We want a folding camera drone, a quadcopter, for people who hike and travel and have never flown anything. They get it out of a day bag, open it by hand, film for a while and put it away again. It has to weigh under 250 g ready to fly, because above that many of our buyers face extra rules. Folded, it should go into a case with 200 x 140 x 110 mm of room inside. We plan on 60,000 a year. It has to leave the factory for about 50 euros with its battery, so watch every bought part.

In the air I want 21 minutes of hover on one charge, and enough thrust to lift twice its own weight, so that it copes with gusts. The battery should come out by hand and charge over USB-C. The footage has to be steady: the camera must look from 30° above level to straight down, and stay level while the craft rolls or yaws by 25° either way. People want the live picture on their phone, and they want to pull the microSD card without opening anything.

Beginners fly into things, so it should sense obstacles in every direction at its own height, and take no more than 1.5 seconds to check all round. It should also find its own way home by satellite. Dry weather only, up to 35 °C.

# The design

**What 250 g and 21 minutes leave me**

I budget 232 g ready to fly and expect 33 W in hover. Over 0.35 h that is 11.6 Wh. Two lithium polymer cells of 1,800 mAh in series hold 7.4 V x 1.8 Ah = 13.3 Wh, so a flight uses 87 % of the pack. They weigh 70 g, the largest single item. One cell voltage would save a little on the protection board, but hover would then draw 9 A where it now draws 4.5 A, and every lead and transistor would grow.

Each rotor carries 0.57 N in hover. I want large, slow rotors that do not blow onto the body. With the front motors at x ±100 and rotors 131 mm across, the blade tips pass, in plan, about 3 mm outside the nose. Fore and aft, the tip circles miss each other by only 0.3 mm in plan, which is no clearance at all. The rear rotors therefore run 12 mm lower than the front ones.

I buy 1503 outrunners of 2,500 rpm/V. That constant gives 3.8 mN m per ampere, so the 15 mN m I expect at full power takes 3.9 A a motor, or 16 A for four. That is all the motor's peak torque. The contact is rated at 20 A, and the controller holds the pack under 18 A. I estimate 7,800 rpm in hover and 12,900 at full power. Thrust goes with the square of speed, which gives 2.7 times the weight.

**Four arms that must pass each other**

The arms fold along the body, the rear pair forward first and the front pair back over them. With upright hinges this fails. The rear blade screws reach z 52, and the front arms' underside near the root is at z 43.3, so they would collide by 9 mm. Lowering the rear hinges by that much would put their seats at z 19.5, below the hull's own edge, which is at z 23 there. I lean the rear hinges forward by 6.5° instead. The motor travels 110 mm forward as it folds, and 110 x tan 6.5° lowers it by 12.5 mm. The price is a fixed order: rear arms fold first and unfold last.

Each arm ends in an eye that turns on a post of the hull, with a hollow trunnion above it in a socket of the upper shell. Full thrust on a front arm is 1.5 N at 85 mm, or 0.13 N m. Post and trunnion are about 8 mm apart and take it as a couple of 16 N. The motor leads leave through the trunnion, so folding only twists them.

A leaf of stainless spring steel, 0.25 thick and 7.6 wide, drops into one of two notches in the eye. Bending it 0.6 mm over its 14.6 mm span takes about 18 N and 800 MPa. I estimate 36 mN m of holding torque, against the 15 mN m with which a motor at full power tries to turn its arm. A latch with a button would hold harder, but it adds pieces at four corners.

**Body**

A carbon frame under a thin cover would be stiffer, but it means cutting plates for every craft and still moulding the cover. At 60,000 a year and 50 euros, a moulded ABS hull that is itself the frame wins, with an upper shell and a belly cover screwed to it. Walls are 1.2 mm. The edges along which the mould halves shut on each other lean by 3°, so that they close without rubbing.

The pack is 75 x 35 x 22 mm and slides in from the tail under the main board. A side hatch would open the flank where the folded arms lie. A sprung lever under the pack catches behind a sill of the belly cover, and the pack's bevelled upper edges let it in one way up only. The USB-C socket is in the pack.

**Steady pictures**

The gimbal turns in yaw, then roll, then pitch, each with a small direct-drive motor that has its own angle sensor. Geared servos would cost less, but their backlash would show in the picture. Camera and gimbal weigh about 16 g. Even if all of it hung 5 mm off an axis, that would ask 0.8 mN m, against 1 rated and 2 peak. The idle side of the pitch axis is a ball bearing round an aluminium tube, and the camera's leads pass through the tube.

The gimbal hangs from a PC-ABS plate on four silicone loops of 0.22 N/mm. With about 20 g on them they resonate near 33 Hz, a quarter of the 130 Hz at which the rotors turn in hover.

**One beam for the whole circle**

Four fixed rangefinders would weigh 12 g, a little less than the 15 g I estimate for a turret with one, but they would see along four lines only. I put one on a turret on the back, where its window stands above the blades. A 6 mm gear motor of 250 rpm drives it through 12 and 30 teeth, so one turn takes 0.6 seconds. At 150 rpm it would take 1 second, and as the turret reverses, some directions would wait 2 seconds for the next look, against the 1.5 allowed. About 10 g turning in a plain bush of 3 mm radius costs 0.1 N x 0.3 x 3 mm = 0.1 mN m of friction. The drive is rated at 3, and the rest is there for reversing.

A slip ring would allow endless turning, but the cost aim rules it out. The turret swings 180° each way and its wires twist. A loose ring between wheel and base is carried along before it meets a stop, which puts the hard stops at ±184°. The angle magnet has eight poles, so its field fades quickly toward the compass 32 mm behind. The sensor therefore knows the bearing only within a quarter turn, and the turret must run to its stop at power-up.

**Heat, radio and wires**

The Wi-Fi video module gives off up to 1.5 W. Its chip faces down through a thermal pad onto a black aluminium spreader over fifteen vents in the belly. The card slot is in the right flank. With its holder at the module's straight edge, a card pushed home would end about 1 mm inside the flank, where fingers get no hold. The holder therefore sits on a tongue of the board, 3 mm further out, and the card stands 2 mm out of the flank. A push-push holder would hide the card, but the usual ones are about 15 mm long where this one is 11, and the antenna leads pass close behind it. The picture's two antennas stand in the front legs, away from the battery. The satellite and compass module sits under the back, behind the turret.

**Building and opening it**

Arms, gimbal, turret and belly are built as units. The hull takes contact, dampers, gimbal, boards and arms, and the motor leads are soldered while the board lies open. The belly's leads have loops, so they are plugged while it hangs below. Then come the shell with six screws from below, the turret, which latches in, the blades and the pack. Blades and pack come off without opening the body.

**Check**

One change that this list asks for before release is not in the model yet: it still has the moulded pieces at their full mass. A tilt axis for the turret and a guard for the camera, which may prove necessary, are not in it either.

- Under 250 g: missed as drawn. The budget is 232 g, but my sum of the pieces is 248 g before some 6 g of leads, so 254 g. The first article must be weighed, and the walls are where I would save. Before release the moulded pieces must lose 254 - 232 = 22 g, which also brings back the 21 minutes; how thin they can go before hull and arms flex too much has to be worked out.
- Case: met. Folded, with the blades laid along the body, it is about 180 x 120 x 100 mm.
- Opened and folded by hand: met in layout. The detent's torque is to be tested.
- 21 minutes: missed at the mass as drawn. By estimate it holds at 232 g; at 254 g hover power rises to about 38 W and the time falls to 18 minutes.
- Twice its weight: 2.7 times by estimate, 2.5 at 254 g; to be tested.
- Battery out by hand, USB-C: met. The socket is in the pack's front face, so the pack charges outside the craft.
- Camera: the angles are met, 35° up to 105° down, and 30° each way in roll and yaw. How steady the picture is has to be tested.
- Obstacles: one sweep takes 0.6 seconds at rated motor speed. As the turret reverses, some directions wait 2 x 0.6 = 1.2 seconds plus the reversal for the next look. The reversal has 0.3 seconds left and is to be timed. The price of the faster turn is fewer readings in each. The beam passes about 24 mm above the front rotors. It leans with the craft, though: at 25° it runs 0.47 m off the craft's own height for every metre of distance, so that height is kept only in level flight. Before release I must work out how far the controller may let the craft lean, or give the turret a tilt axis. What it detects is to be tested.
- Card without opening: a card pushed home ends 21 mm from the middle and the flank lies at 18.9, so 2.1 mm stand out for the fingers. Whether they can draw it out, and whether a knock works it loose, is to be tested. Live picture and homing: provided for, to be tested in flight.
- Dry weather, 35 °C: nothing is sealed. The video module's temperature is to be tested.
- 60,000 a year: the body is moulded throughout. 50 euros: not costed. Moulded ABS, the plain detents and the turret without a slip ring serve it. Whether they are enough stays open until moulding, assembly and every bought part are priced, first the seven brushless motors, the rangefinder and the camera; that has to be done before release.

One more weakness is still open: set down folded, the craft leans on its camera. A guard would add mass. Either it is drawn before release, or you agree that the folded craft is set down only in its case; I don't have your answer yet.

design.py (build123d, millimetres) builds the pieces and their assembly, and ends with product, the parts list, where each made piece names the folder of its shop programs. Its other words: bodies: what moves as one, the first standing still; joins: how the copies of a body hold; joints: a tree, each at 0 in the pose drawn; after: joints that move first; holds_by: the pair that keeps a setting, or hand, or load; lifted: off the floor for this move; stops: copies that meet at the end of a range; couples: gears, screws, belts and cables; followers: pushed along until they touch; cables: drawn only; order: each copy with the way it comes from, and how far; show: about six seconds of the product at work; comes_out: pulls right out; pushed: stays until it is moved on; in_place: wound, tied or threaded where it sits; limbs: a latch, tab or flap that bends as part of its piece; yearly: how many are made in a year; spec: the ratings, loads, sizes and flows of such a product; drives: what moves each axis; tools: tool points with their payload; balances: it walks, flies, swims or balances. Part 1 of 4:

FILE: design.py
"""Folding camera quadcopter. The nose points to -y, the craft's left is +x, the leg tips stand on z = 0."""

from collections import namedtuple
from functools import cache
from math import acos, atan2, cos, degrees, hypot, pi, radians, sin, tan

from build123d import *


SIDES = (1, -1)  # left, right
WALL = 1.2
DRAFT = 1.0
FINE_DRAFT = 0.6
SHUT_OFF = 3  # lean of the edges along which the halves of a mould shut on each other
ROOT_R, SEAT_R = WALL / 2, WALL / 4  # in the inside corners of mouldings, and where another piece seats close by
PLAY, END_PLAY, GLUE_GAP = 0.1, 0.25, 0.06  # a side in greased plastic pivots, along them, and across a glued seat
FAR = 120  # reach of cuts that run right through

# Self-tapping screws: size, pilot hole, clearance hole, well for the head, boss
Tapper = namedtuple("Tapper", "d pilot clear well boss")
BIG = Tapper(1.7, 1.3, 1.9, 3.6, 3.5)
SMALL = Tapper(1.4, 1.1, 1.6, 3.1, 3.2)
M16, M16_PITCH, M16_CLEAR = 1.6, 0.35, 1.8

# Upper shell: y, height of the crown, crease x and z, rise of the ridge beside it, half width, height of the waist, fullness of the shoulder
SHELL_ROWS = [
    (-79, 45.8, 14.3, 45.5, 0.6, 30.4, 38, 0.80),
    (-72, 51.5, 14.3, 51.1, 0.8, 30.9, 43, 0.80),
    (-65, 56.2, 14.4, 55.6, 1.2, 31.4, 46, 0.78),
    (-57, 60.3, 14.8, 59.4, 1.8, 31.8, 48, 0.73),
    (-48, 63.3, 15.4, 62.3, 2.2, 31.9, 50, 0.68),
    (-38, 65.4, 16.0, 64.4, 2.2, 31.5, 52, 0.64),
    (-27, 66.8, 16.2, 65.8, 1.8, 30.2, 54, 0.62),
    (-15, 67.8, 15.4, 66.9, 0.6, 27.8, 55, 0.58),
    (-3, 68.5, 13.6, 67.9, -0.2, 25.8, 56, 0.56),
    (9, 68.9, 12.0, 68.5, -0.2, 24.8, 57, 0.60),
    (20, 68.8, 11.5, 68.5, 0.0, 24.6, 57, 0.68),
    (30, 68.1, 11.5, 67.8, 0.0, 24.4, 56, 0.70),
    (37, 66.7, 11.5, 66.4, -0.3, 24.2, 53, 0.66),
    (43, 63.7, 11.0, 63.3, -0.6, 24.0, 48, 0.60),
    (48, 57.4, 10.5, 56.9, -0.8, 23.8, 42, 0.54),
]
SHELL_FOOT = 30  # the skin is lofted down to here and cut back to the rim
SEAM_Z = 45.6  # shell meets hull round the nose
NOSE_PLAN = [(0, -76.2), (15.5, -75.5), (30.6, -65), (38, -48)]  # at the seam
NOSE_LEAN, NOSE_R, LENS_BACK_Y = 9, 10, -63
TAIL_Y, TAIL_CORNER, TAIL_LEAN = 46, [(27, 31), (18.4, 46)], 2
SLOT_FRONT_Y, SLOT_REAR_Y, LEDGE_Y, SKIRT_Y = -39.7, -17.7, -15.5, 13
RIM_Z, RIM_SLOPE = 55.6, 4  # over the flank, where the front arm stows
KNUCKLE_PLAN, KNUCKLE_R, KNUCKLE_TOP, KNUCKLE_SLOPE = [(20, 14), (31.4, 20.5), (31.4, 31), (20, 40)], 5, 49, 20
LENS_EDGE = [(0, 47.7), (15, 47.7), (26.6, 52.4), (28, 51)]  # x, z of the nose light's upper edge
PANEL_LINE = [(0, -67.4), (13.8, -67.4), (24, -58.9), (28.4, -57.2), (35, -60)]
PANEL_END_Z, BACK_PANEL_X, GROOVE_W, GROOVE_DEPTH = 51.5, 10, 0.5, 0.25
SCOOP_PLAN, SCOOP_FLOOR = [(14.4, -16), (40, -16), (40, 26), (13.6, 25.4)], [(14.5, 22, 66.2), (24, 22, 60.4), (19, -8, 67.1)]  # floors: three points each
DIMPLE_PLAN, DIMPLE_FLOOR = [(21.5, -21.5), (25.6, -27), (27.9, -23.4), (26.4, -15), (23.6, -9.6)], [(22, -21, 65), (27.5, -22, 59.7), (24, -12, 62.6)]
RIM_NICK_Y = 3
NOSE_SCREWS, TAIL_SCREWS = [(25, -61, 48), (24, -42, 54.5)], [(13, 39.5, 56)]  # x, y and the height at which the shell's boss stands on the hull's tower
SHELL_PILOT = 7.5  # cores each boss up to the skin

# Hull and belly
HULL_HALF, CHIN_Y, CHIN_Z, KEEL_SLOPE = 18.9, -31.5, 19, 4
TUNNEL_HALF, DECK_Z = 17.7, 46.8  # battery tunnel
GUIDES, GUIDE_L, GUIDE_X = (-21, 32), 8, (7, 9)  # pads that take up the battery's play
DECK_WINDOWS = [(16, -26.2, -22.4), (10.5, -8, 1), (10.5, 3.5, 12), (10.5, 14.5, 22), (16, 24.5, 28.7)]  # half width, y; the wide ones let an iron reach the motors' solder eyes
TRAY_Z, TRAY_TAPER = 42.5, 5
FLOOR_Z = TRAY_Z + 1.3
LENS_FOOT = FLOOR_Z + 0.6  # leaves room for the gate's vestige
LUG_Z, LUG_DEPTH, LUG_TAPER, LUG_FRONT_Y = 27.4, 4.2, 15, 19.7
RIB_X = 23.1
FOLD_STOP_Y, FOLD_STOP_X, FOLD_STOP_Z = -20.5, 25.7, 27
BUTTRESS = (26.7, 28.5), (-48, -37.5)  # behind each front arm's stop
RIB_Y, RIB_ENDS = 15.3, [(RIB_X - 0.3, 24.2), (RIB_X + 0.1, RIM_Z + 3)]  # its rear face at the lugs; x and z of its foot and its head
BELLY_Z, BELLY_TAPER = 16, 38
CHIN_SCREW, EAR_SCREW = (11.5, -28.6, 19.3), (21.7, 16.7, 24.2)
FOOT_AT = (7, 36)
FLOW_Y, FLOW_Z = -20, 18
VIDEO_Y, VIDEO_W, VIDEO_L, VIDEO_Z, VIDEO_HOLES = 3, 26, 30, 20, [(10.5, -12.5), (-10.5, 12.5)]
VIDEO_T, VIDEO_R, VIDEO_CHIP, PAD_T = 0.8, 1.5, (12, 14, 1.2), 0.5
CARD_TONGUE = 3  # carries the card holder outward, so that the card stands 2 out of the flank
SPREADER_PLAN, SPREADER_R, SPREADER_T, SPREADER_HOLE = [(14.8, -13.6), (12.4, 36)], 2, 0.5, 3.6
SPREADER_Z = VIDEO_Z - VIDEO_CHIP[2] - PAD_T - SPREADER_T
VENT_Y, VENT_PITCH, VENT_COUNT, VENT_SIZE, GILL_X, GILL_YS = -11.5, 3, 15, (15, 1.6), (15.2, 17.2), (-12, -9, -6, 12, 15, 18)
RAILS = [(13, -23.5, -14), (14.2, 20, 37.3)]  # under the battery: x, y from and to

# Arms. end: -1 front, 1 rear; the hinge stands at HINGE_X, y, z and its top leans forward by lean; the bar runs at angle from
# square, offset beside the hinge; step: where the bar begins, on its inner and outer edge; bar: underside and top at the step and at the cup
Arm = namedtuple("Arm", "name end y z lean angle reach offset fold step bar cup")
FRONT = Arm("front", -1, -25, 44.5, 0, 25, 84.5, 5, 109, (21, 17), (43.3, 53.8, 42.5, 50.8), (41.5, 51.3))
REAR = Arm("rear", 1, 27, 28.5, 6.5, 27, 72, 6, 120, (17, 13), (28.4, 38.9, 30.5, 38.8), (29.5, 39.3))  # the lean takes the motor under the front arm
HINGE_X, ARM_W, ARM_WALL = 25.5, 8, 1.1
EYE_R, EYE_H, EYE_BORE_R, CONE = 5.2, 8, 3.8, 7.2
TRUNNION_R, TRUNNION_H, WIRE_WAY, POST_H, SOCKET_R = 3, 2.6, 3, 2.4, 4.3
HORN_H, HORN_X, SLOT_SHIFT = 6.5, 1.5, 0.8
NOTCH_R, NOTCH_LIP, NOTCH_DEPTH, NOTCH_LEAD = 1.35, 0.8, 0.4, 1.5  # each notch lies by the lead beyond its stop, so that the spring presses the arm against it
CUP_D, CUP_BORE, CUP_DEPTH = 20, 17.7, 3.7
COVER_T, COVER_BLOCK = 1.15, 2.5
LEG_HIP, LEG_KNEE, LEG_TIP = (7.5, 16.4, 8.6), (7.4, 16.6, 8.9), (7.9, 13.3, 5.7)  # inner and outer face from the motor, width
LEG_TOP, LEG_HOLE, LEG_HOLE_Z, LEG_NOTCH = 50.4, (10.4, 14.8, 5.2), 22, (4.2, 1.4)
LEAF_L, LEAF_W, LEAF_T, LEAF_R, LEAF_ANGLE, LEAF_FLANK, LEAF_X = 16.4, 7.6, 0.25, 1, 35, 1.35, 19.6  # detent spring
LEAF_SPAN, LEAF_SLOT = 14.6, 0.6  # between its seats, and their width: it gives 0.6 at 18 N and 800 MPa
LEAF_Z = (EYE_H - LEAF_W) / 2

# Motors and blades
BELL_D, BELL_Z, BELL_TOP, BELL_PLATE, THREAD_RELIEF = 18, 4.2, 10.9, 2, 0.4
STATOR_D, STATOR_Z, STATOR_H, SLOTS, POLES = 15, 4.7, 3, 12, 14
BASE_D, BASE_T, BASE_PCD, TUBE_D = 13.4, 1.9, 10, 6.2
SHAFT_D, BEARING_D, BEARING_W, BEARING_ZS = 2, 5, 2.5, (1, 6.3)
BLADE_PIVOT, BARREL_D, BARREL_H, BARREL_R, BLADE_PLAY = 5, 5.8, 5, 0.4, 0.14
SHOULDER_D, SHOULDER_L, SCREW_HEAD_D, SCREW_HEAD_H, SCREW_THREAD_L, RECESS_DEPTH = 2.4, 4.3, 4, 1.2, 2, 0.8
# Blade: distance from its pivot, leading and trailing edge, pitch angle, thickness
BLADE_ROWS = [(1.5, 1.9, -1.9, 24, 2.0), (5, 2.9, -3.3, 24, 1.6), (10.5, 5.3, -6.0, 22, 1.3), (17, 6.4, -9.2, 19, 1.15), (25, 6.1, -10.9, 16, 1.05),
              (33, 5.4, -10.9, 13.5, 1.0), (42, 4.4, -9.4, 11.5, 0.9), (52, 3.1, -7.0, 10, 0.85), (61, 1.9, -4.2, 9, 0.8)]
BLADE_Z, BLADE_LAND, BLADE_CAMBER = 3.3, 0.5, 0.035
BLADE_TIP = [(44, -8.1), (52, -6.3), (57, -4.0), (59.9, -1.3), (60.3, 0.6), (58.5, 3.2)]
STOW_ANGLE, TUCK_ANGLE = 75, 90  # of the folded blades from their arm while it folds, and on from there to lie along the body
ROTOR_ANGLES = {("front", 1): 55, ("front", -1): 116, ("rear", 1): 135, ("rear", -1): 49}
BLADE_LAGS = {("front", 1): (-8, 6), ("front", -1): (5, 0), ("rear", 1): (0, 0), ("rear", -1): (3, -2)}

# Gimbal, about the point where pitch and roll cross
GIMBAL_Y, GIMBAL_Z, YAW_Y = -62.3, 22.3, 6.3
CAMERA_W, CAMERA_H, CAMERA_R, CAMERA_FACE, CAMERA_SEAM, CAMERA_BACK = 23, 17.5, 4, -10.5, 5.2, 8
LENS_X, LENS_D, LENS_MOUTH, HUB_D, HUB_X = -2.6, 8, 12.4, 10, 13.1
CAMERA_SCREWS = [(7.2, 4.6), (7.2, -4.6)]
POD_D, POD_BORE, POD_IN, POD_OUT, POD_FLOOR = 14.4, 12, 13.4, 19.6, 14.5
YOKE_H, YOKE_X, YOKE_Y, PLATE_T = 11, 18.6, 12.6, 1.3
DRIVE_D, DRIVE_L, DRIVE_HOLES, AXLE_D, AXLE_FLAT = 12, 6, 3.5, 3, 1.1
YAW_Z, IDLER_BORE, IDLER_D, IDLER_W = 19.2, 8, 12, 2.5  # the idle pivot's bearing is an MR128
PIVOT_D, PIVOT_WALL, PIVOT_X = 7.938, 0.7, 11.3  # 5/16 inch tube, and the shoulder in the camera's hub on which it stands
PIVOT_L = POD_FLOOR + IDLER_W - PIVOT_X
PITCH_RANGE, SWAY_RANGE, OVERTRAVEL = (-35, 105), 30, 4  # pitch, yaw and roll; moulded stops lie by the overtravel beyond
PITCH_LUG, YAW_PIN_D, YAW_PIN_R, YAW_PIN_Z, ROLL_STOP_Y = (6.2, 0.95), 2.4, 10, 40, 11.6
DAMPERS, DAMPER_NECK, DAMPER_HEAD, DAMPER_TAIL = [(18, -61), (18, -47)], 3, 4.2, (1.2, 2.5)
DAMPER_LOOP, DAMPER_WALL = (7, 2.9, 3.5), 0.75  # length, height, width
GIMBAL_BOARD, GIMBAL_BOARD_Y, GIMBAL_BOARD_Z, GIMBAL_BOARD_HOLES = (32, 24, 0.8), -52, 51.2, [(13, -5.5), (-13, -5.5)]
PLATE_Z = GIMBAL_Z + YAW_Z + DRIVE_L

# Turret, about its pan axis
PAN_Y = -10
PLINTH_HALF, PLINTH_FRONT, PLINTH_REAR, PLINTH_Z, PLINTH_TOP, PLINTH_DRAFT = 12.4, -17.3, 14, 61, 71.3, 2.5
HOOK_W, HOOK_SLIT, HOOK_ROOT, HOOK_CATCH, HOOK_BARB, HOOK_RAMP = 9, 0.9, 67.4, 58, 0.8, 55
WELL_FLARE_Z, WELL_LEDGES, FLOOR_GATE_Y, PLINTH_RIB_X, PLINTH_RIB_YS, PLINTH_RIB_H = 65, (2.2, 3), -9, 7, (-12.5, 9.5), 4.5
NECK_HALF, NECK_L, NECK_Z, NECK_KNEE, NECK_TOP, HEEL_Y, HEEL_H = 9, 20, 71.6, 78, 82, 6.5, 2.2
TAB_X, TAB_Y, TAB_Z = 13.8, (-3.8, 5.8), (83, 94.3)
HEAD_W, HEAD_H, HEAD_R, HEAD_FRONT, HEAD_REAR = 22.3, 17.6, 3.4, -11, 11
APERTURES = [(3.9, 0.3, 9), (-5.2, -2.4, 4.8)]  # x, z from the window's centre, diameter
HEAD_SCREW, PLINTH_SCREWS = (5.6, 6.6), [(7.5, -12), (-7.5, 8.3)]
SPINDLE_D, SPINDLE_BORE, SPINDLE_FLAT, BUSH_Z = 6, 3, 2.5, 68
MODULE, WHEEL_TEETH, PINION_TEETH, GEAR_Z, GEAR_W = 0.5, 30, 12, 65.4, 2.5
PAN_MOTOR_D, PAN_MOTOR_L, PAN_MOTOR_Z, PAN_SHAFT_D, PAN_SHAFT_FLAT = 6, 15, 65, 2, 0.7
PAN_WIRE_HOLE, MAGNET_BORE, MAGNET_D, MAGNET_T = (7.2, -6), 8, 11, 1
PINION_Y, SENSOR_AT = -MODULE * (WHEEL_TEETH + PINION_TEETH) / 2, (-(MAGNET_BORE + MAGNET_D) / 4, 0)
# The wheel's lug takes a loose ring along, whose finger meets a lug of the base: a hard stop beyond half a turn each way. Radii and half angles
PAN_RANGE, WHEEL_LUG, STOP_FINGER, BASE_LUG, STOP_RING, STOP_H = 180, (5.6, 6.7, 11), (8.8, 9), (7, 8.8, 8), (8.9, 10.8), 1.9
RING_SWING = PAN_RANGE + OVERTRAVEL - (180 - WHEEL_LUG[2] - STOP_FINGER[1])
PLUG_AT, PLUG_SIZE, SOCKET_H = (0.6, 7.3), (3.4, 6), 4.4  # 2 x 4 pins at 1.27

# Battery, boards and modules
PACK_HALF, PACK_FRONT, PACK_REAR, PACK_Z, PACK_SEAM, PACK_TOP, PACK_WALL = 17.35, -24.5, 50.5, 24.5, 30.5, 46.5, 1.1
CELL, CELL_Y = (30, 62, 9.3), 16  # the pack leaves them room to swell
PACK_R, PACK_KEY, LEAD_IN, WELD_RIDGE, PACK_BOARD_Y, PACK_BOARD_HALF = 2, 2, 0.8, 0.3, -18, 15.5
LATCH_W, LATCH_T, LATCH_ROOT, LATCH_GAPS, LATCH_CATCH = 18, 1.6, 27, (1.3, 2.6), 0.8  # gaps to the pack's floor at the root and at the tip
SILL_Y, SILL_Z = 41.05, 20.6
CONTACT_W, CONTACT_Z, CONTACT_H, BLADE_PITCH = 14, 34, 6, 7
CONTACT_HALF, CONTACT_SPAN, CONTACT_RIB = 9.2, (30, 38), (8, -28.9, -27.5)  # its rib: x, y from and to
BOARD_HALF, BOARD_FRONT, BOARD_REAR, BOARD_Z, BOARD_T = 17, -31, 35.5, 51, 1
BOARD_HOLES, BOARD_NOTCH, BOARD_TONGUE = [(13.5, -10), (13.5, 32)], (5.2, -13.2), (6, 40.3)
BOARD_TOP = BOARD_Z + BOARD_T
BUTTON_W, BUTTON_H, BUTTON_Z, BUTTON_TRAVEL, SWITCH_Y, SWITCH_TIP = 7, 4, 53, 0.2, 38.5, 2.1
BUTTON_FLANGE_Y = TAIL_Y - WALL - 0.6
GPS_Y, GPS_SIZE, GPS_Z = 22, 18, 65
BAROMETER_AT, BATTERY_PAD, ANTENNA_PAD = (-5, 23), (7.3, -26.6), (-8.5, 33.5)
PHASE_XS, PHASE_YS = (10.2, 12.5, 14.8), {"front": -24.6, "rear": 26.6}  # solder eyes of the motor leads
MAIN_SOCKETS = {"video": (12.6, 5.2), "flow": (-12.6, 5.2), "gimbal": (-4.7, 5.2), "light": (5.6, 5.2), "satellite": (-2, 31)}  # JST SH, open to the front; the last to the left
VIDEO_SOCKETS, ANTENNA_SOCKETS = {"link": (5, -8), "camera": (-5, -11.5)}, [(7.5, -1), (10.5, -1)]  # about the module's middle: JST SH open to the rear, and U.FL
GIMBAL_SOCKETS = {"pitch": (10.2, 8.6), "yaw": (0, 8.6), "roll": (-10.2, 8.6), "link": (-12.4, 0.9), "camera": (12.4, 1.2)}  # JST SH, open to the nearest edge
SOCKET_MOUTH, SOCKET_Z, PLUG_LANE = 2.5, 1.6, 5.5
VIDEO_FRONT, VIDEO_TOP = VIDEO_Y - VIDEO_L / 2, VIDEO_Z + VIDEO_T

# Cables
POWER_D, LEAD_D, CAMERA_LEAD_D, PHASE_D, THIN_D, FINE_D, BEND = 1.8, 1.2, 1.1, 0.9, 0.8, 0.55, 4.5  # BEND: radius in diameters
LANE, ARCH_Z, SHAFT_Y, RISER_Y = 2.22, 58.4, -28.2, -36.2
LOOP_Y, LOOP_Z = 23, 23.4  # the service loops under the battery let the belly hang 30 off the hull
PHASE_LANES = [(-1, 3.8, -0.55, -0.55), (-1, 4.8, -0.55, 0.55), (1, 4.7, 0.55, 0.55)]  # side of the bosses, height in the bar, place in the trunnion


# Sketches and features that all pieces use

def outline(points, radius=0):
    """A polygon with its corners rounded."""
    with BuildSketch() as sketch:
        with BuildLine():
            Polyline(*points, close=True)
        make_face()
        if radius:
            fillet(sketch.vertices(), radius)
    return sketch.sketch


def rect(x0, x1, y0, y1, radius=0):
    return outline([(x0, y0), (x1, y0), (x1, y1), (x0, y1)], radius)


def centred(w, h, radius=0, at=(0, 0)):
    return rect(at[0] - w / 2, at[0] + w / 2, at[1] - h / 2, at[1] + h / 2, radius)


def disc(d, at=(0, 0), flat=None):
    """A circle, with a flat at that distance from its centre if one is given."""
    with BuildSketch() as sketch:
        with Locations(at[:2]):
            Circle(d / 2)
        if flat:
            with Locations((at[0] + flat + d / 2, at[1])):
                Rectangle(d, d, mode=Mode.SUBTRACT)
    return sketch.sketch


def grown(shape, amount):
    with BuildSketch() as sketch:
        add(shape)
        if amount:
            offset(amount=amount, kind=Kind.INTERSECTION)
    return sketch.sketch


def both(points):
    """Points of the left side, and their twins on the right."""
    return [(side * x, *rest) for x, *rest in points for side in SIDES]


def across(points):
    """A line from the middle to the left, continued from the right."""
    return [(-x, *rest) for x, *rest in reversed(points) if x] + list(points)


def twins(*solids):
    return [*solids, *(solid.mirror(Plane.YZ) for solid in solids)]


FROM_FRONT = Plane(origin=(0, 0, 0), x_dir=(1, 0, 0), z_dir=(0, -1, 0))  # sketch in x, z
FROM_SIDE = Plane.YZ  # sketch in y, z


def prism(sketch, start, end, draft=0, on=Plane.XY):
    """The sketch drawn out from start to end along the plane's normal. It narrows by the draft on its way."""
    face = sketch.faces()[0]
    face = face if face.normal_at().Z > 0 else -face
    solid = Solid.extrude(face, (0, 0, abs(end - start)))
    if draft:
        solid = solid.draft([side for side in solid.faces() if abs(side.normal_at().Z) < 0.5], Plane.XY, draft)
    return (solid if end > start else solid.mirror(Plane.XY)).moved(on.offset(start).location)


def along_y(sketch, start, end, draft=0):
    return prism(sketch, -start, -end, draft, FROM_FRONT)


def along_x(sketch, start=-FAR, end=FAR, draft=0):
    return prism(sketch, start, end, draft, FROM_SIDE)


def peg(d, start, end, at=(0, 0), draft=0, on=Plane.XY):
    """A round boss or hole, d across at start."""
    length = abs(end - start)
    base = Plane(on.from_local_coords((*at[:2], start)), x_dir=on.x_dir, z_dir=on.z_dir * (1 if end > start else -1))
    return Solid.make_cone(d / 2, d / 2 - length * tan(radians(draft)), length, base) if draft else Solid.make_cylinder(d / 2, length, base)


def peg_y(d, start, end, at=(0, 0), draft=0):
    return peg(d, -start, -end, at, draft, FROM_FRONT)


def peg_x(d, start, end, at=(0, 0), draft=0):
    return peg(d, start, end, at, draft, FROM_SIDE)


def block(x0, x1, y0, y1, start, end, draft=0, radius=0):
    return prism(rect(x0, x1, y0, y1, radius), start, end, draft)


def widened(size, height, draft=FINE_DRAFT):
    """The size at its root of what is size across at its tip."""
    return size + 2 * abs(height) * tan(radians(draft))


def shut(height):
    """How far an edge on which the mould shuts leans over that height."""
    return height * tan(radians(SHUT_OFF))


def dished(hollow, end=0, radius=ROOT_R):
    """A hollow with the corner round its floor (end 0) or its ceiling (end -1) rounded."""
    return hollow.fillet(radius, hollow.faces().sort_by(Axis.Z)[end].edges())


def level(edges, z):
    return [edge for edge in edges if all(abs((edge @ share).Z - z) < 0.01 for share in (0, 0.5, 1))]


def inside_corners(part):
    """The edges along which two faces meet in a notch."""
    faces = {}
    for face in part.faces():
        for edge in face.edges():
            faces.setdefault(edge, []).append(face)

    def notch(edge, pair):
        one, other = (face.normal_at(edge @ 0.5) for face in pair)
        return one.cross(other).dot(edge % 0.5) < -0.5
    return ShapeList(edge for edge, pair in faces.items() if len(pair) == 2 and notch(edge, pair))


def fuse(*solids):
    add(list(solids))


def blend(builder, *solids, z=None, radius=ROOT_R):
    """Fuses the solids to the piece, and rounds the corners in which they meet it: all, or those at height z."""
    fuse(*solids)
    roots = builder.edges(Select.NEW)
    fillet(roots if z is None else level(roots, z), radius)


def cut(*solids):
    add(list(solids), mode=Mode.SUBTRACT)


def keep(solid):
    add(solid, mode=Mode.INTERSECT)


def pilot(screw, at, start, end, on=Plane.XY):
    """The hole for a self-tapping screw, with its lead-in."""
    lead = 0.3 if end > start else -0.3
    return [peg(screw.pilot, start, end, at, 0, on), peg(screw.pilot + 0.5, start, start + lead, at, 42, on)]


def sloped(y, z, angle):
    """A plane through y, z that rises to the rear."""
    return Plane(Location((0, y, z), (angle, 0, 0)))


def through(points):
    """The plane through three points, its normal upward."""
    a, b, c = map(Vector, points)
    normal = (b - a).cross(c - a)
    return Plane(a, z_dir=normal * (1 if normal.Z > 0 else -1))


def above(plane, height=0):
    return prism(centred(4 * FAR, 4 * FAR), height, FAR, on=plane)


def below(plane, height=0):
    return prism(centred(4 * FAR, 4 * FAR), height, -FAR, on=plane)


def polar(radius, angle):
    return radius * cos(radians(angle)), radius * sin(radians(angle))


def sector(inner, outer, half, heading):
    """A piece of a ring, half its angle to each side of the heading."""
    with BuildSketch() as sketch:
        Circle(outer)
        Circle(inner, mode=Mode.SUBTRACT)
        add(outline([(0, 0), polar(2 * outer, heading - half), polar(2 * outer, heading + half)]), mode=Mode.INTERSECT)
    return sketch.sketch


def mirrored(part):
    with BuildPart() as twin:
        add(part.mirror(Plane.XZ))
    return twin.part


def hinge_plane(arm):
    """The underside of a left arm's eye, square to its hinge."""
    return Plane(Location((HINGE_X, arm.y, arm.z), (arm.lean, 0, 0)))


def arm_place(arm, side):
    return Location((side * HINGE_X, arm.y, 0), (0, 0, degrees(atan2(arm.end * sin(radians(arm.angle)), side * cos(radians(arm.angle))))))


def in_craft(arm, points):
    """Points of an arm's plan, as they lie for the open left arm."""
    return [tuple((arm_place(arm, 1) * Pos(x, arm.end * y)).position)[:2] for x, y in points]


KEEL = sloped(CHIN_Y, CHIN_Z, KEEL_SLOPE)
RIM = sloped(SLOT_REAR_Y, RIM_Z, RIM_SLOPE)


# Body

def shell_section(row, inset, slope):
    """The skin across the craft: crown, shoulders and sides, set in by inset."""
    y, crown, crease_x, crease_z, ridge, half, waist, full = row
    drop = inset * hypot(1, slope)
    crown, crease_z, half = crown - drop, crease_z - drop, half - inset
    lean = tan(radians(DRAFT))
    rise = full * (crease_z - waist)
    foot = half + lean * (waist - SHELL_FOOT)
    shoulder = [(crease_x, crease_z), (crease_x + full * (half - crease_x), crease_z + ridge), (half - lean * rise, waist + rise), (half, waist)]
    left, right = ([Vector(side * x, y, z) for x, z in (*shoulder, (foot, SHELL_FOOT))] for side in SIDES)
    return Wire([Edge.make_bezier(right[0], Vector(0, y, 2 * crown - crease_z), left[0]), Edge.make_bezier(*left[:4]), Edge.make_line(*left[3:]),
                 Edge.make_line(left[4], right[4]), Edge.make_line(right[4], right[3]), Edge.make_bezier(*right[3::-1])])


@cache
def shell_loft(inset):
    rows, last = SHELL_ROWS, len(SHELL_ROWS) - 1
    near = [(rows[max(k - 1, 0)], rows[min(k + 1, last)]) for k in range(len(rows))]
    return Solid.make_loft([shell_section(row, inset, (b[1] - a[1]) / (b[0] - a[0])) for row, (a, b) in zip(rows, near)])


def nose_plan(inset=0.0):
    side_x = NOSE_PLAN[-1][0]
    return grown(outline([*across(NOSE_PLAN), (side_x, FAR), (-side_x, FAR)], NOSE_R), -inset)


@cache
def nose_prism(inset):
    """All behind the leaning facets of the nose."""
    return prism(nose_plan(inset - (SEAM_Z - SHELL_FOOT + 1) * tan(radians(NOSE_LEAN))), SHELL_FOOT - 1, PLINTH_TOP + 1, NOSE_LEAN)


def tail_prism(inset):
    plan = outline([(FAR, -FAR), (FAR, TAIL_CORNER[0][1]), *TAIL_CORNER, *[(-x, y) for x, y in reversed(TAIL_CORNER)], (-FAR, TAIL_CORNER[0][1]), (-FAR, -FAR)], 7)
    return prism(grown(plan, (DECK_Z - SHELL_FOOT) * tan(radians(TAIL_LEAN)) - inset), SHELL_FOOT - 1, PLINTH_TOP + 1, TAIL_LEAN)


def knuckle_plan(inset=0.0):
    with BuildSketch() as plan:
        add(outline([(HULL_HALF - 3, KNUCKLE_PLAN[0][1]), *KNUCKLE_PLAN, (HULL_HALF - 3, KNUCKLE_PLAN[-1][1])]))
        fillet(plan.vertices().group_by(Axis.X)[-1], KNUCKLE_R)
    return grown(plan.sketch, -inset)


def knuckle(inset):
    """The bulge over a rear hinge; its top slopes away from the flank."""
    with BuildPart() as bulge:
        add(prism(knuckle_plan(inset), SHELL_FOOT + 3 - inset, RIM_Z, DRAFT))
        cut(above(Plane(Location((HINGE_X, 0, KNUCKLE_TOP), (0, KNUCKLE_SLOPE, 0))), -inset))
        if not inset:
            fillet(bulge.faces().sort_by(Axis.Z)[-1].edges(), 1.2)
    return bulge.part.solid()


def scoops(inset):
    """The long scoop ahead of each haunch and the dimple behind each shoulder."""
    long = prism(grown(outline(SCOOP_PLAN, 7), inset + 0.4), PLINTH_TOP - 1, RIM_Z + 1, 14) & above(through(SCOOP_FLOOR), -inset)
    dimple = prism(grown(outline(DIMPLE_PLAN, 1.4), inset + 0.3), PLINTH_Z + 7, RIM_Z + 1, 3) & above(through(DIMPLE_FLOOR), -inset)
    return twins(long.solid(), dimple.solid())


def lens_outline(wider=0.0, higher=0.0, foot=SHELL_FOOT):
    edge = [(x + wider * (x > 20), z + higher) for x, z in LENS_EDGE]
    end_x = edge[-1][0] + shut(edge[-1][1] - foot)
    with BuildSketch() as sketch:
        add(outline([*across(edge[1:]), (end_x, foot), (-end_x, foot)]))
        fillet(sketch.vertices().group_by(Axis.Y)[1], 12)
        fillet([v for v in sketch.vertices() if v.Y > edge[-1][1] - 0.1], 1.2)
    return sketch.sketch


def under_shell():
    """All that lies under the shell's rim: the seam, the arm slots, the flanks, the battery's mouth, the lens and the button."""
    slot_z = FRONT.z + EYE_H + END_PLAY
    lean = tan(radians(REAR.lean))
    skirt_z = REAR.z + (EYE_H + END_PLAY) / cos(radians(REAR.lean))
    under_skirt = lambda y: (y, skirt_z + (y - REAR.y) * lean)
    skirt_top = RIM_Z + (SKIRT_Y - SLOT_REAR_Y) * tan(radians(RIM_SLOPE))
    rim = [(-FAR, 0), (-FAR, SEAM_Z), (SLOT_FRONT_Y, SEAM_Z), (SLOT_FRONT_Y + shut(slot_z - SEAM_Z), slot_z), (SLOT_REAR_Y - 0.8, slot_z), (SLOT_REAR_Y - 0.3, RIM_Z),
           (SLOT_REAR_Y, RIM_Z), (SKIRT_Y, skirt_top), under_skirt(SKIRT_Y + shut(skirt_top - under_skirt(SKIRT_Y)[1])), under_skirt(FAR), (FAR, 0)]
    return [along_x(outline(rim)),
            along_y(lens_outline(), -FAR, LENS_BACK_Y),
            block(-HULL_HALF - 0.2, HULL_HALF + 0.2, TAIL_Y - 4, FAR, DECK_Z + WALL + PLAY, SHELL_FOOT, -SHUT_OFF),
            block(-BUTTON_W / 2 - 0.15, BUTTON_W / 2 + 0.15, TAIL_Y - 3, FAR, BUTTON_Z + BUTTON_H / 2 + 0.15, DECK_Z, -SHUT_OFF),
            *twins(block(RIB_X - 1, FAR, RIM_NICK_Y - 0.9, RIM_NICK_Y + 0.9, RIM_Z + 3, RIM_Z - 1, -SHUT_OFF))]


def plinth_plan(more=0.0):
    return rect(-PLINTH_HALF - more, PLINTH_HALF + more, PLINTH_FRONT - more, PLINTH_REAR + more, max(2.4 + more, 0.5))


def socket(arm):
    """The C-shaped socket over an arm's trunnion, open beside the line in which thrust loads it. Its wings guide the wires inboard and keep the detent spring down"""
    centre = hinge_plane(arm).from_local_coords((0, 0, EYE_H + TRUNNION_H / 2))
    foot, top = arm.z + EYE_H - 1, PLINTH_TOP
    flare = (top - foot) * tan(radians(FINE_DRAFT))
    slot, y = WIRE_WAY / 2, centre.Y + arm.end * SLOT_SHIFT
    with BuildPart() as part:
        fuse(peg(2 * (SOCKET_R + flare), top, foot, (centre.X, centre.Y), FINE_DRAFT),
             block(HULL_HALF + 0.35 - flare, centre.X, y - slot - 1.1 - flare, y + slot + 1.1 + flare, top, foot, FINE_DRAFT))
        if arm is REAR:
            fuse(block(centre.X, FAR / 3, centre.Y - SOCKET_R - flare + 0.4, centre.Y + SOCKET_R + flare - 0.4, top, foot, FINE_DRAFT))
        cut(peg(2 * TRUNNION_R - 1, foot, top, (centre.X, centre.Y), FINE_DRAFT), block(HULL_HALF - 2, centre.X, y - slot, y + slot, foot, top, FINE_DRAFT))
    return part.part.solid()


def panel_lines():
    """Grooves round the nose and along the back."""
    with BuildSketch() as nose:
        with BuildLine():
            FilletPolyline(*across(PANEL_LINE[1:]), radius=4)
        trace(line_width=GROOVE_W)
    strips = [prism(nose.sketch, PANEL_END_Z, PLINTH_TOP),
              *twins(block(BACK_PANEL_X + 0.2, BACK_PANEL_X + 0.2 + GROOVE_W, PAN_Y + PLINTH_REAR - 1, TAIL_Y - 4, PLINTH_Z, PLINTH_TOP))]
    return [(strip - shell_loft(GROOVE_DEPTH)).solid() for strip in strips]


def shell_screws():
    return both(NOSE_SCREWS + TAIL_SCREWS)


def lies_on(edge, solid):
    return solid.shell().distance_to(edge @ 0.5) < 0.001


@cache
def make_upper_shell():
    well_z = PLINTH_Z - WALL
    well = Plane.XY.shift_origin((0, PAN_Y))
    bosses = [peg(widened(BIG.boss, PLINTH_TOP - z), PLINTH_TOP, z, (x, y), FINE_DRAFT) for x, y, z in shell_screws()]
    ribs = twins(block(GPS_SIZE / 2 - 4.5, GPS_SIZE / 2 - 3, GPS_Y - GPS_SIZE / 2, GPS_Y + GPS_SIZE / 2, PLINTH_TOP, GPS_Z, DRAFT, ROOT_R))  # they seat the satellite module
    with BuildPart() as room:
        add(shell_loft(WALL))
        keep(nose_prism(WALL))
        keep(tail_prism(WALL))
        fuse(*twins(knuckle(WALL)))
        cut(*scoops(WALL))
        cut(*twins(socket(FRONT), socket(REAR)))
        cut(prism(plinth_plan(0.4 + WALL), PLINTH_TOP, well_z, DRAFT, well))
        cut(prism(plinth_plan(1), 0, 2, -45, sloped(PAN_Y, WELL_FLARE_Z, RIM_SLOPE)))  # the well's wall flares into the skin
        cut(*twins(block(PLINTH_HALF, PLINTH_HALF + 0.2 + WALL, PAN_Y - HOOK_W / 2 - 1.5, PAN_Y + HOOK_W / 2 + 1.5, well_z + 0.1, HOOK_CATCH, DRAFT)))  # for the turret's hooks
        cut(*bosses, *ribs)
    with BuildPart() as shell:
        add(shell_loft(0))
        keep(nose_prism(0))
        keep(tail_prism(0))
        fuse(*twins(knuckle(0)))
        cut(*scoops(0))
        cut(*panel_lines())
        cut(room.part)
        cut(*under_shell())
        # The turret's well, open to the main board between a ledge at each end
        cut(prism(plinth_plan(0.4), PLINTH_TOP, PLINTH_Z, DRAFT, well))
        cut(prism(rect(-PLINTH_HALF - 0.2, PLINTH_HALF + 0.2, PLINTH_FRONT + WELL_LEDGES[0], PLINTH_REAR - WELL_LEDGES[1], 1), PLINTH_Z + 1, HOOK_CATCH - 1, on=well))
        for arm in (FRONT, REAR):
            cut(*twins(peg(widened(2 * (TRUNNION_R + PLAY), 1, CONE), EYE_H - 1, EYE_H + TRUNNION_H + 0.45, draft=CONE, on=hinge_plane(arm))))
        cut(*[hole for x, y, z in shell_screws() for hole in pilot(BIG, (x, y), z, z + SHELL_PILOT)])
        # Roots of the bosses and ribs
        fillet([edge for edge in inside_corners(shell.part) if any(lies_on(edge, solid) for solid in (*bosses, *ribs))], ROOT_R)
    return shell.part


@cache
def make_nose_lens():
    """The blue bar: flush in the facets, with a flange behind the shell and a foot behind the hull's rim."""
    front = NOSE_PLAN[0][1] - 2
    with BuildPart() as flange:
        add(along_y(lens_outline(0.6, -0.6, LENS_FOOT), front, LENS_BACK_Y))
        keep(nose_prism(WALL + 0.45))
    with BuildPart() as lens:
        add(along_y(lens_outline(-PLAY, -PLAY, SEAM_Z + 0.05), front, LENS_BACK_Y))
        keep(nose_prism(0))
        fuse(flange.part)
        cut(nose_prism(WALL + 1.45))
    return lens.part


def tray_plan(inset=0.0):
    """The nose tray's edge at the seam."""
    with BuildSketch() as plan:
        add(nose_plan())
        half = max(row[5] for row in SHELL_ROWS)
        add(outline([(half - 0.9, -FAR / 1.5), (half, SLOT_FRONT_Y - 11.8), (half - 0.3, SLOT_FRONT_Y + 6.2), (0.3 - half, SLOT_FRONT_Y + 6.2), (-half, SLOT_FRONT_Y - 11.8), (0.9 - half, -FAR / 1.5)]), mode=Mode.INTERSECT)
    return grown(plan.sketch, -inset)


def hinge_seat(arm, floor):
    """Thrust ring, post, and the two slots that carry the ends of the detent spring. The post's horn draws the eye against the spring, and keeps the arm upright until the shell is on"""
    plane = hinge_plane(arm)
    post = lambda height: peg(2 * (EYE_BORE_R - PLAY), 0, height, draft=CONE, on=plane)
    inboard = block(0, HINGE_X - HORN_X, -FAR, FAR, floor, FAR / 2, DRAFT)
    parts = [peg(widened(2 * EYE_R - 1.9, 1.9, CONE), -1.9, 0, draft=CONE, on=plane), post(POST_H), (post(HORN_H) & inboard).solid()]
    middle, slant = plane.from_local_coords((0, 0, EYE_H / 2)).Y, LEAF_W / 2 * tan(radians(arm.lean))
    inner, outer = HULL_HALF - 0.6, LEAF_X + LEAF_SLOT + 1.2
    for way in SIDES:
        seat, tip, end = (middle + way * half for half in (LEAF_SPAN / 2, LEAF_L / 2 + slant + PLAY, LEAF_L / 2 + slant + WALL))
        with BuildPart() as slot:
            add(block(inner, outer, *sorted((seat, end)), floor - 0.5, floor + 2 * EYE_H, FINE_DRAFT))
            cut(above(plane, EYE_H - 0.4), block(LEAF_X - 0.15, LEAF_X + LEAF_SLOT + 0.15, *sorted((seat - way, tip + way * 0.15)), floor + 2 * EYE_H, floor, FINE_DRAFT) & above(plane, LEAF_Z))
        parts.append(slot.part.solid())
    return parts


def lug_plan(inset=0.0):
    with BuildSketch() as plan:
        add(knuckle_plan())
        add(rect(0, FAR, LUG_FRONT_Y, FAR), mode=Mode.INTERSECT)
    return grown(plan.sketch, -inset)


def lug_pocket():
    with BuildSketch() as plan:
        add(lug_plan(WALL + 1.1 + 1))
        add(rect(HULL_HALF + 1, FAR, 0, FAR), mode=Mode.INTERSECT)
        offset(amount=1)
    return plan.sketch


def ledge_plan():
    edge = [(half - 0.3, y) for y, *_, half, _, _ in SHELL_ROWS if SLOT_REAR_Y < y < SKIRT_Y]
    return outline(across([(edge[0][0] + 0.3, LEDGE_Y), *edge, (edge[-1][0] - 0.1, SKIRT_Y - 0.1)])[::-1])


def flank_half(z):
    """Half the hull's width along the flank, which narrows toward the keel."""
    return HULL_HALF + (z - LUG_Z) * tan(radians(FINE_DRAFT))


def upright(y, z, way):
    """An upright plane across the craft through y, z that faces the rear. Its top leans by the shut-off to the rear (way 1) or to the front (-1)."""
    return sloped(y, z, -90 - way * SHUT_OFF)


RIB, LEDGE, TRAY_END, MOUTH = upright(RIB_Y, LUG_Z, -1), upright(LEDGE_Y, FLOOR_Z, 1), upright(SLOT_FRONT_Y, FLOOR_Z, -1), upright(TAIL_Y - 0.3, PACK_Z, -1)


def tunnel():
    room = block(-TUNNEL_HALF - 0.05, TUNNEL_HALF + 0.05, CHIN_Y + 1.4, TAIL_Y + 5, CHIN_Z - 1, DECK_Z, FINE_DRAFT)
    return room.fillet(ROOT_R, room.edges().group_by(Axis.Z)[-1] + room.edges().group_by(Axis.Z)[1])


def button_cradle(start, end, draft):
    """It carries the power button, over the battery's mouth"""
    return block(-BUTTON_W / 2, BUTTON_W / 2, BOARD_TONGUE[1] + 1.2, TAIL_Y - 0.6, start, end, draft)

@cache
def make_hull():
    top, deck_top = RIM_Z + 3, DECK_Z + WALL
    with BuildPart() as flank:
        add(block(-flank_half(top), flank_half(top), CHIN_Y, LUG_FRONT_Y, top, BELLY_Z, FINE_DRAFT))
        # The upright rib that closes the shell's skirt, and the ledge under its rim
        fuse(along_y(outline(across(RIB_ENDS)), 0, LUG_FRONT_Y) & above(RIB, -WALL), prism(ledge_plan(), RIM_Z - 3, top) & above(RIM, -WALL))
        cut(above(RIM), above(RIB), below(LEDGE) & above(Plane.XY, FLOOR_Z))
        fillet([edge for edge in inside_corners(flank.part) if edge.length > 3 and edge.center().Y > LEDGE_Y + 1], ROOT_R)
    with BuildPart() as tray:
        add(prism(tray_plan(), SEAM_Z, TRAY_Z, TRAY_TAPER))
        keep(prism(tray_plan(-1.6), SEAM_Z, TRAY_Z - 0.1, 40))
        cut(prism(tray_plan(WALL + 0.1), SEAM_Z, FLOOR_Z, DRAFT), above(TRAY_END) & above(Plane.XY, FLOOR_Z))
        fuse(block(-HINGE_X - EYE_R + 0.4, HINGE_X + EYE_R - 0.4, SLOT_FRONT_Y - 6, LEDGE_Y + 0.05, FLOOR_Z, TRAY_Z, DRAFT, 5.5))
        # Wall behind the light strip, and the front end of the deck
        blend(tray, (prism(nose_plan(4.6), FLOOR_Z - 0.2, SEAM_Z + 2.8, DRAFT) - prism(nose_plan(5.7), SEAM_Z + 3, FLOOR_Z - 0.2, DRAFT) & block(-20, 20, -FAR, 0, 0, FAR)).solid())
        fuse(block(-HULL_HALF - 0.05, HULL_HALF + 0.05, CHIN_Y - 0.2, LEDGE_Y + 1, FLOOR_Z, FRONT.z + EYE_H - 0.3, FINE_DRAFT))
        cut(above(LEDGE))
        fillet([edge for edge in level(inside_corners(tray.part), FLOOR_Z) if edge.center().Y > SLOT_FRONT_Y], ROOT_R)
    with BuildPart() as hull:
        add(flank.part)
        blend(hull, tray.part, z=TRAY_Z)
        blend(hull, *twins(block(HULL_HALF - 0.6, FOLD_STOP_X, FOLD_STOP_Y - 0.9, FOLD_STOP_Y + 0.9, TRAY_Z + 0.5, FOLD_STOP_Z, FINE_DRAFT)))  # stops the folded rear arm
        rear = rect(-HULL_HALF, HULL_HALF, SKIRT_Y - 1, TAIL_Y - 0.2)
        fuse(prism(rear, LUG_Z, deck_top, FINE_DRAFT), prism(rear, LUG_Z, BELLY_Z, FINE_DRAFT))
        split(bisect_by=Plane.YZ)
        # The hinge lug, cored from below, and the ear for a belly screw that ties it to the rib
        x, y, z = EAR_SCREW
        fuse(prism(lug_plan(), LUG_Z, LUG_Z - LUG_DEPTH, LUG_TAPER), block(HULL_HALF - 0.6, x + 1.9, RIB_Y, LUG_FRONT_Y + 0.5, LUG_Z, z, DRAFT))
        fillet([edge for edge in inside_corners(hull.part) if edge.center().Y > SKIRT_Y and LUG_Z - 0.1 < edge.center().Z < DECK_Z and edge.length > 5], ROOT_R)
        cut(above(MOUTH), dished(prism(lug_pocket(), LUG_Z - LUG_DEPTH - 1, LUG_Z - WALL, DRAFT), -1))
        mirror(about=Plane.YZ)
        fuse(*twins(block(TUNNEL_HALF - 0.1, HULL_HALF, FRONT.y - LEAF_L / 2 - 1, CHIN_Y + 1, FLOOR_Z, FRONT.z + EYE_H - 0.6, FINE_DRAFT)))
        fuse(*twins(peg(BIG.boss, LUG_Z, z + 6.8, (x, y), DRAFT)))
        # Seats of the four arms, and the stops of the rear ones
        fuse(*twins(*hinge_seat(FRONT, FLOOR_Z), *hinge_seat(REAR, LUG_Z)))
        heel, corner = in_craft(REAR, root_plan(REAR)[:2])
        face = [(heel[0] + (corner[0] - heel[0]) * share, heel[1] + (corner[1] - heel[1]) * share) for share in (0.74, 0.9)]
        fuse(*twins(prism(outline([(HULL_HALF - 0.6, face[0][1]), *face, (HULL_HALF - 0.6, face[1][1] + 1)]), LUG_Z - 0.5, REAR.z + EYE_H - 1, FINE_DRAFT)))
        # Battery tunnel from below, board bay from above
        cut(below(KEEL), tunnel(), dished(block(-TUNNEL_HALF, TUNNEL_HALF, CHIN_Y - 5, LUG_FRONT_Y, top + 1, deck_top, FINE_DRAFT)))
        for arm, z in ((FRONT, TRAY_Z), (REAR, LUG_Z - WALL)):
            cut(*twins(peg(2 * EYE_BORE_R - 3.4, z, arm.z + POST_H - 1.3, (HINGE_X, arm.y - 0.1), 3)))
        # Ways for wires, the yaw motor, the dampers and the memory card
        cut(*hull_openings(), block(-FAR / 4, -VIDEO_W / 2, VIDEO_Y - 6.3, VIDEO_Y + 6.3, BELLY_Z, VIDEO_TOP + 1.9, DRAFT))
        cut(block(-3, 3, CHIN_Y - 1, CHIN_Y + 2, BELLY_Z, CHIN_Z + 3, DRAFT))
        # Screw wells and bosses
        towers = [(x, y, z, floor) for screws, floor in ((NOSE_SCREWS, TRAY_Z), (TAIL_SCREWS, DECK_Z)) for x, y, z in both(screws)]
        blend(hull, *[peg(widened(BIG.well + 2.1, z - floor), floor + 0.7, z + 0.6, (x, y), FINE_DRAFT) for x, y, z, floor in towers],
              *[peg(BIG.boss + 0.3, deck_top - 0.2, BOARD_Z, at, DRAFT) for at in both(BOARD_HOLES)])
        # Each front arm's stop leans on a tower and a buttress
        edge, ((x0, x1), (y0, y1)) = FRONT.offset + ARM_W / 2, BUTTRESS
        fuse(*twins(prism(outline(in_craft(FRONT, [(4.5, edge), (9, edge), (9, edge + 2.2), (4.5, edge + 3)])), FLOOR_Z, FRONT.z + EYE_H - 1, FINE_DRAFT)))
        fuse(*twins((block(x0, x1, y0, y1, FLOOR_Z, FRONT.z + EYE_H - 1.2, FINE_DRAFT) & below(sloped(y0, FLOOR_Z + 2.6, 33))).solid()))
        cut(*[hole for x, y, z, floor in towers for hole in
              (peg(widened(BIG.well, z - floor), floor - 0.1, z - WALL, (x, y), FINE_DRAFT), peg(BIG.clear, floor, z + 1, (x, y)), peg(BIG.boss + 0.3, z + 0.6, z, (x, y), 8))])
        x, y, z = CHIN_SCREW
        half = widened(BIG.boss, DECK_Z - z) / 2
        fuse(*twins(peg(2 * half, DECK_Z, z, (x, y), FINE_DRAFT), block(x - half + 0.1, x + half - 0.1, CHIN_Y + 0.7, y, DECK_Z, z + 1, FINE_DRAFT)))
        fuse(*twins(*battery_guides()))
        cut(*twins(peg(2.2, deck_top, DECK_Z - 5.4, (x, y), DRAFT)))
        cut(*[hole for at in both(BOARD_HOLES) for hole in pilot(BIG, at, BOARD_Z, DECK_Z - 0.1)])
        cut(*[hole for x, y, z in both([CHIN_SCREW, EAR_SCREW]) for hole in pilot(BIG, (x, y), z, z + 5.6)])
        # Lugs behind the lens
        fuse(*twins((prism(nose_plan(2.5), FLOOR_Z, SEAM_Z - 0.3) - prism(nose_plan(5), FLOOR_Z, SEAM_Z) & block(17, 18.2, -FAR, 0, 0, FAR)).solid()))
        fuse(button_cradle(DECK_Z, BUTTON_Z - BUTTON_H / 2 - 0.15, DRAFT))
    return hull.part


def battery_guides():
    """Pads on wall and deck, a gusset at the mouth that admits the pack one way up, and the rib and shoulder that hold the battery contact"""
    wall, face = TUNNEL_HALF + 0.3, PACK_HALF + PLAY - (DECK_Z - PACK_SEAM) * tan(radians(FINE_DRAFT))
    pad = lambda y, foot, top: [(y, foot), (y + 2, top), (y + GUIDE_L - 2, top), (y + GUIDE_L, foot)]
    pads = [solid for y in GUIDES for solid in (prism(outline([(x, along) for along, x in pad(y, wall, face)]), DECK_Z + 0.3, PACK_Z + 2, FINE_DRAFT),
                                                along_x(outline(pad(y, DECK_Z + 0.1, PACK_TOP + PLAY)), *GUIDE_X))]
    key = PACK_KEY + 0.5
    gusset = along_y(outline([(wall, DECK_Z + 0.3), (wall - key, DECK_Z + 0.3), (wall, DECK_Z + 0.3 - key)]), TAIL_Y - 4.8, TAIL_Y - 1.6)
    (x, y0, y1), (low, high) = CONTACT_RIB, CONTACT_SPAN
    return [*pads, gusset, block(x, CHIN_SCREW[0] - 1, y0, y1, DECK_Z, low - 1, FINE_DRAFT), block(x - 1.5, CHIN_SCREW[0] - 1, y0, y1, DECK_Z, high, FINE_DRAFT)]


def hull_openings():
    yaw_y = GIMBAL_Y + YAW_Y
    return [peg(DRIVE_D + 5, TRAY_Z - 1, FLOOR_Z + 1, (0, yaw_y)),
            prism(centred(2 * YAW_PIN_R + YAW_PIN_D + 3, YAW_PIN_D + 3, 2.5, (0, yaw_y + yaw_pin()[1])), TRAY_Z - 1, FLOOR_Z + 1),
            block(-13, 13, CHIN_Y - 10.5, CHIN_Y - 1.8, TRAY_Z - 1, FLOOR_Z + 1, 0, 2),
            *[hole for at in both(DAMPERS) for hole in damper_hole(at, FLOOR_Z, TRAY_Z - 1)],
            block(-9.3, 9.3, CHIN_Y + 1.8, PACK_FRONT + 1, DECK_Z - 1, DECK_Z + 2, 0, 1),
            *[block(-half, half, y0, y1, DECK_Z - 1, DECK_Z + 2, 0, 1.5) for half, y0, y1 in DECK_WINDOWS]]


def damper_hole(at, start, end):
    """With a lead-in on the side from which the head is pulled through."""
    return [peg(DAMPER_NECK, start, end, at), peg(DAMPER_NECK + 0.6, start, start + (0.35 if end > start else -0.35), at, 45)]


def keel_z(y):
    return CHIN_Z + (y - CHIN_Y) * tan(radians(KEEL_SLOPE))


def belly_body(inset):
    """The belly's tray"""
    length = (TAIL_Y - 0.3 - CHIN_Y) / cos(radians(KEEL_SLOPE))
    half = HULL_HALF - 0.1 - inset * 1.25
    return (prism(rect(-half, half, 0.4 + inset * 1.25, length - inset * 1.25), 0, -10, BELLY_TAPER, KEEL) & above(Plane.XY, BELLY_Z + inset)).solid()


def video_holes():
    return [(x, VIDEO_Y + y) for x, y in VIDEO_HOLES]


@cache
def make_belly_cover():
    floor = BELLY_Z + WALL
    ear_x, ear_y, ear_z = EAR_SCREW
    with BuildPart() as room:
        add(dished(belly_body(WALL), radius=WALL))
        cut(*[peg(BIG.well + 2.2, BELLY_Z, z + 1, (x, y), DRAFT) for x, y, z in both([CHIN_SCREW])])
        cut(*[peg(BIG.well + 2.5, BELLY_Z, PACK_Z + 1, at, DRAFT) for at in both(TAIL_SCREWS)])
    with BuildPart() as belly:
        add(belly_body(0))
        cut(room.part)
        fuse(*[peg(BIG.boss + 0.2, floor + 1, z, (x, y), DRAFT) for x, y, z in both([CHIN_SCREW])])
        cut(*[peg(BIG.boss + 0.3, z, z + 2, (x, y)) for x, y, z in both([CHIN_SCREW])])
        # Ears under the hull's ribs
        web = keel_z(ear_y) - WALL
        link = block(HULL_HALF - 1.5, ear_x, ear_y - 2.2, ear_y + 2.2, web, ear_z, DRAFT) & below(KEEL)
        fuse(*twins(peg(BIG.well + 2.1, web, ear_z, (ear_x, ear_y), DRAFT), link.solid()))
        # Rails under the battery, each with its lead-in, and two posts that hold the battery contact up
        top, inside = PACK_Z - 0.05, belly_body(WALL / 2) + above(KEEL)
        for x, y0, y1 in RAILS:
            ramp = along_x(outline([(y1 - 4 * LEAD_IN, top + LEAD_IN / 3), (y1, top - LEAD_IN), (y1, top + 1)]))
            fuse(*twins(((block(x - 0.65, x + 0.65, y0, y1, BELLY_Z, top, FINE_DRAFT) & inside) - ramp).solid()))
        fuse(*twins((block(CONTACT_RIB[0] - 1.3, CONTACT_RIB[0] + 0.1, CHIN_Y + 2.3, PACK_FRONT - 0.8, BELLY_Z, CONTACT_SPAN[0], FINE_DRAFT) & inside).solid()))
        # The sill behind which the battery's latch catches
        fuse((block(-LATCH_W / 2 - 0.5, LATCH_W / 2 + 0.5, SILL_Y, TAIL_Y, BELLY_Z, SILL_Z) & belly_body(WALL / 2)).solid())
        cut(*belly_mouth())
        # Seats of the video module, its heat spreader and the flow camera
        fuse(*[solid for at in both(video_holes()) for solid in (peg(SMALL.boss + 0.2, floor - 0.5, VIDEO_Z, at, DRAFT), peg(SPREADER_HOLE + 1.2, floor - 0.5, SPREADER_Z, at, DRAFT))],
             peg(9, floor - 0.5, FLOW_Z, (0, FLOW_Y), DRAFT))
        cut(*[hole for at in video_holes() for hole in pilot(SMALL, at, VIDEO_Z, BELLY_Z - 0.1)])
        cut(peg(5.2, BELLY_Z - 1, FLOW_Z + 1, (0, FLOW_Y)), peg(6.6, BELLY_Z, BELLY_Z + 0.8, (0, FLOW_Y), 42))
        cut(*[hole for x, y, z in both([CHIN_SCREW, EAR_SCREW]) for hole in (peg(BIG.well + 0.1, z - 5, z - WALL, (x, y), DRAFT), peg(BIG.clear, z - 5, z + 1, (x, y)))])
        # Vents in the floor and gills above them, the slot for the memory card, and two holes through which a driver reaches the tail screws once the battery is out
        cut(*[peg(BIG.well + 0.2, BELLY_Z - 1, PACK_Z + 1, at, FINE_DRAFT) for at in both(TAIL_SCREWS)])
        cut(*[prism(centred(*VENT_SIZE, 0.6, (0, VENT_Y + k * VENT_PITCH)), BELLY_Z - 1, floor + 1) for k in range(VENT_COUNT)])
        cut(*twins(*[block(*GILL_X, y - VENT_SIZE[1] / 2, y + VENT_SIZE[1] / 2, BELLY_Z, PACK_Z, 0, 0.5) for y in GILL_YS]))
        cut(card_slot())
    return belly.part


def card_slot():
    """On the right, through the belly's rim and the hull's"""
    return block(-FAR / 2, 1 - VIDEO_W / 2 - CARD_TONGUE, VIDEO_Y - 6.1, VIDEO_Y + 6.1, VIDEO_Z - 0.3, FAR / 4, -SHUT_OFF)


def belly_mouth():
    """The notch in the belly's rear wall through which the battery's latch passes, and the lead-in on its rim"""
    start = TAIL_Y - 2.5
    low = PACK_Z - LEAD_IN - 0.4
    return [block(-LATCH_W / 2 - 0.4, LATCH_W / 2 + 0.4, SILL_Y - 0.9, FAR, SILL_Z, PACK_Z + 3, -SHUT_OFF),
            along_x(outline([(start, keel_z(start)), (TAIL_Y, low), (FAR, low), (FAR, FAR / 3), (start, FAR / 3)]))]


@cache
def make_power_button():
    """It rests on the switch's plunger and stands proud of the tail; its flange keeps it in"""
    with BuildPart() as button:
        add(along_y(centred(BUTTON_W, BUTTON_H, 0.8), BUTTON_FLANGE_Y, TAIL_Y + 0.6, DRAFT))
        fuse(along_y(centred(BUTTON_W + 3, BUTTON_H, 0.8), BUTTON_FLANGE_Y, BUTTON_FLANGE_Y - 1, DRAFT))
        fuse(along_y(rect(-1.6, 1.6, BOARD_TOP + PLAY - BUTTON_Z, 0.7), BUTTON_FLANGE_Y - 1, SWITCH_Y + SWITCH_TIP, DRAFT))
    return button.part


# Arms. Each is built along x from its hinge, with its bar on the +y side

def own_hinge(arm):
    return Plane(Pos(0, 0, arm.z) * Rot(Z=-arm.angle) * Rot(X=arm.lean) * Rot(Z=arm.angle))


def root_plan(arm):
    outer, inner = arm.offset + ARM_W / 2, arm.offset - ARM_W / 2
    return [(-2.6, 2.6), (0.8 * arm.offset, outer), (arm.reach - CUP_BORE / 2 + 1, outer), (arm.reach - CUP_BORE / 2 + 1, inner), (6, inner), (2.4, -2.2)]


def bar_z(arm, x):
    """Underside and top of the bar at x."""
    share = (x - arm.step[1]) / (arm.reach - CUP_D / 2 - arm.step[1])
    low, high, cup_low, cup_high = arm.bar
    return low + (cup_low - low) * share, high + (cup_high - high) * share


def arm_slab(arm, inset=0.0, down=0.0):
    """The heights of an arm: its thin root, square to the hinge, and beyond the slanted step its bar with bevelled edges."""
    def section(x):
        low, high = bar_z(arm, x)
        half = [(ARM_W / 2 + 2, low - down), (ARM_W / 2 + 2, high - inset - 2.8 * (not inset)), (ARM_W / 2 - 0.8, high - inset)]
        return Wire.make_polygon([(x, arm.offset + y, z) for y, z in across(half[::-1] if not inset else half[1::-1])])
    slant = (arm.step[0] - arm.step[1]) / ARM_W
    step_x = lambda y: sum(arm.step) / 2 - slant * y + inset
    beyond = lambda more: prism(outline([(step_x(y) + more, arm.offset + y) for y in (-16, 16)] + [(FAR, arm.offset + y) for y in (16, -16)]), 0, FAR)
    with BuildPart() as slab:
        add(prism(rect(-8, arm.step[0] + 5, -8, 16), -down, EYE_H - inset, on=own_hinge(arm)))
        cut(beyond(1))
        fuse(Solid.make_loft([section(arm.step[1] - 4), section(arm.reach)], ruled=True) & beyond(0))
    return slab.part


def motor_seat(arm):
    return arm.cup[1] - CUP_DEPTH


def motor_well(arm):
    return dished(peg(CUP_BORE, arm.cup[1], motor_seat(arm), (arm.reach, arm.offset), DRAFT))


def motor_screws(arm):
    return [(arm.reach + x, arm.offset + y) for x, y in (polar(BASE_PCD / 2, angle) for angle in (0, 120, 240))]


def cover_screws(arm):
    """x, y and the height at which the cover's block meets the arm's boss"""
    return [(x, arm.offset, bar_z(arm, x)[0] + COVER_BLOCK) for x in (arm.step[0] + 6, arm.reach - 21)]
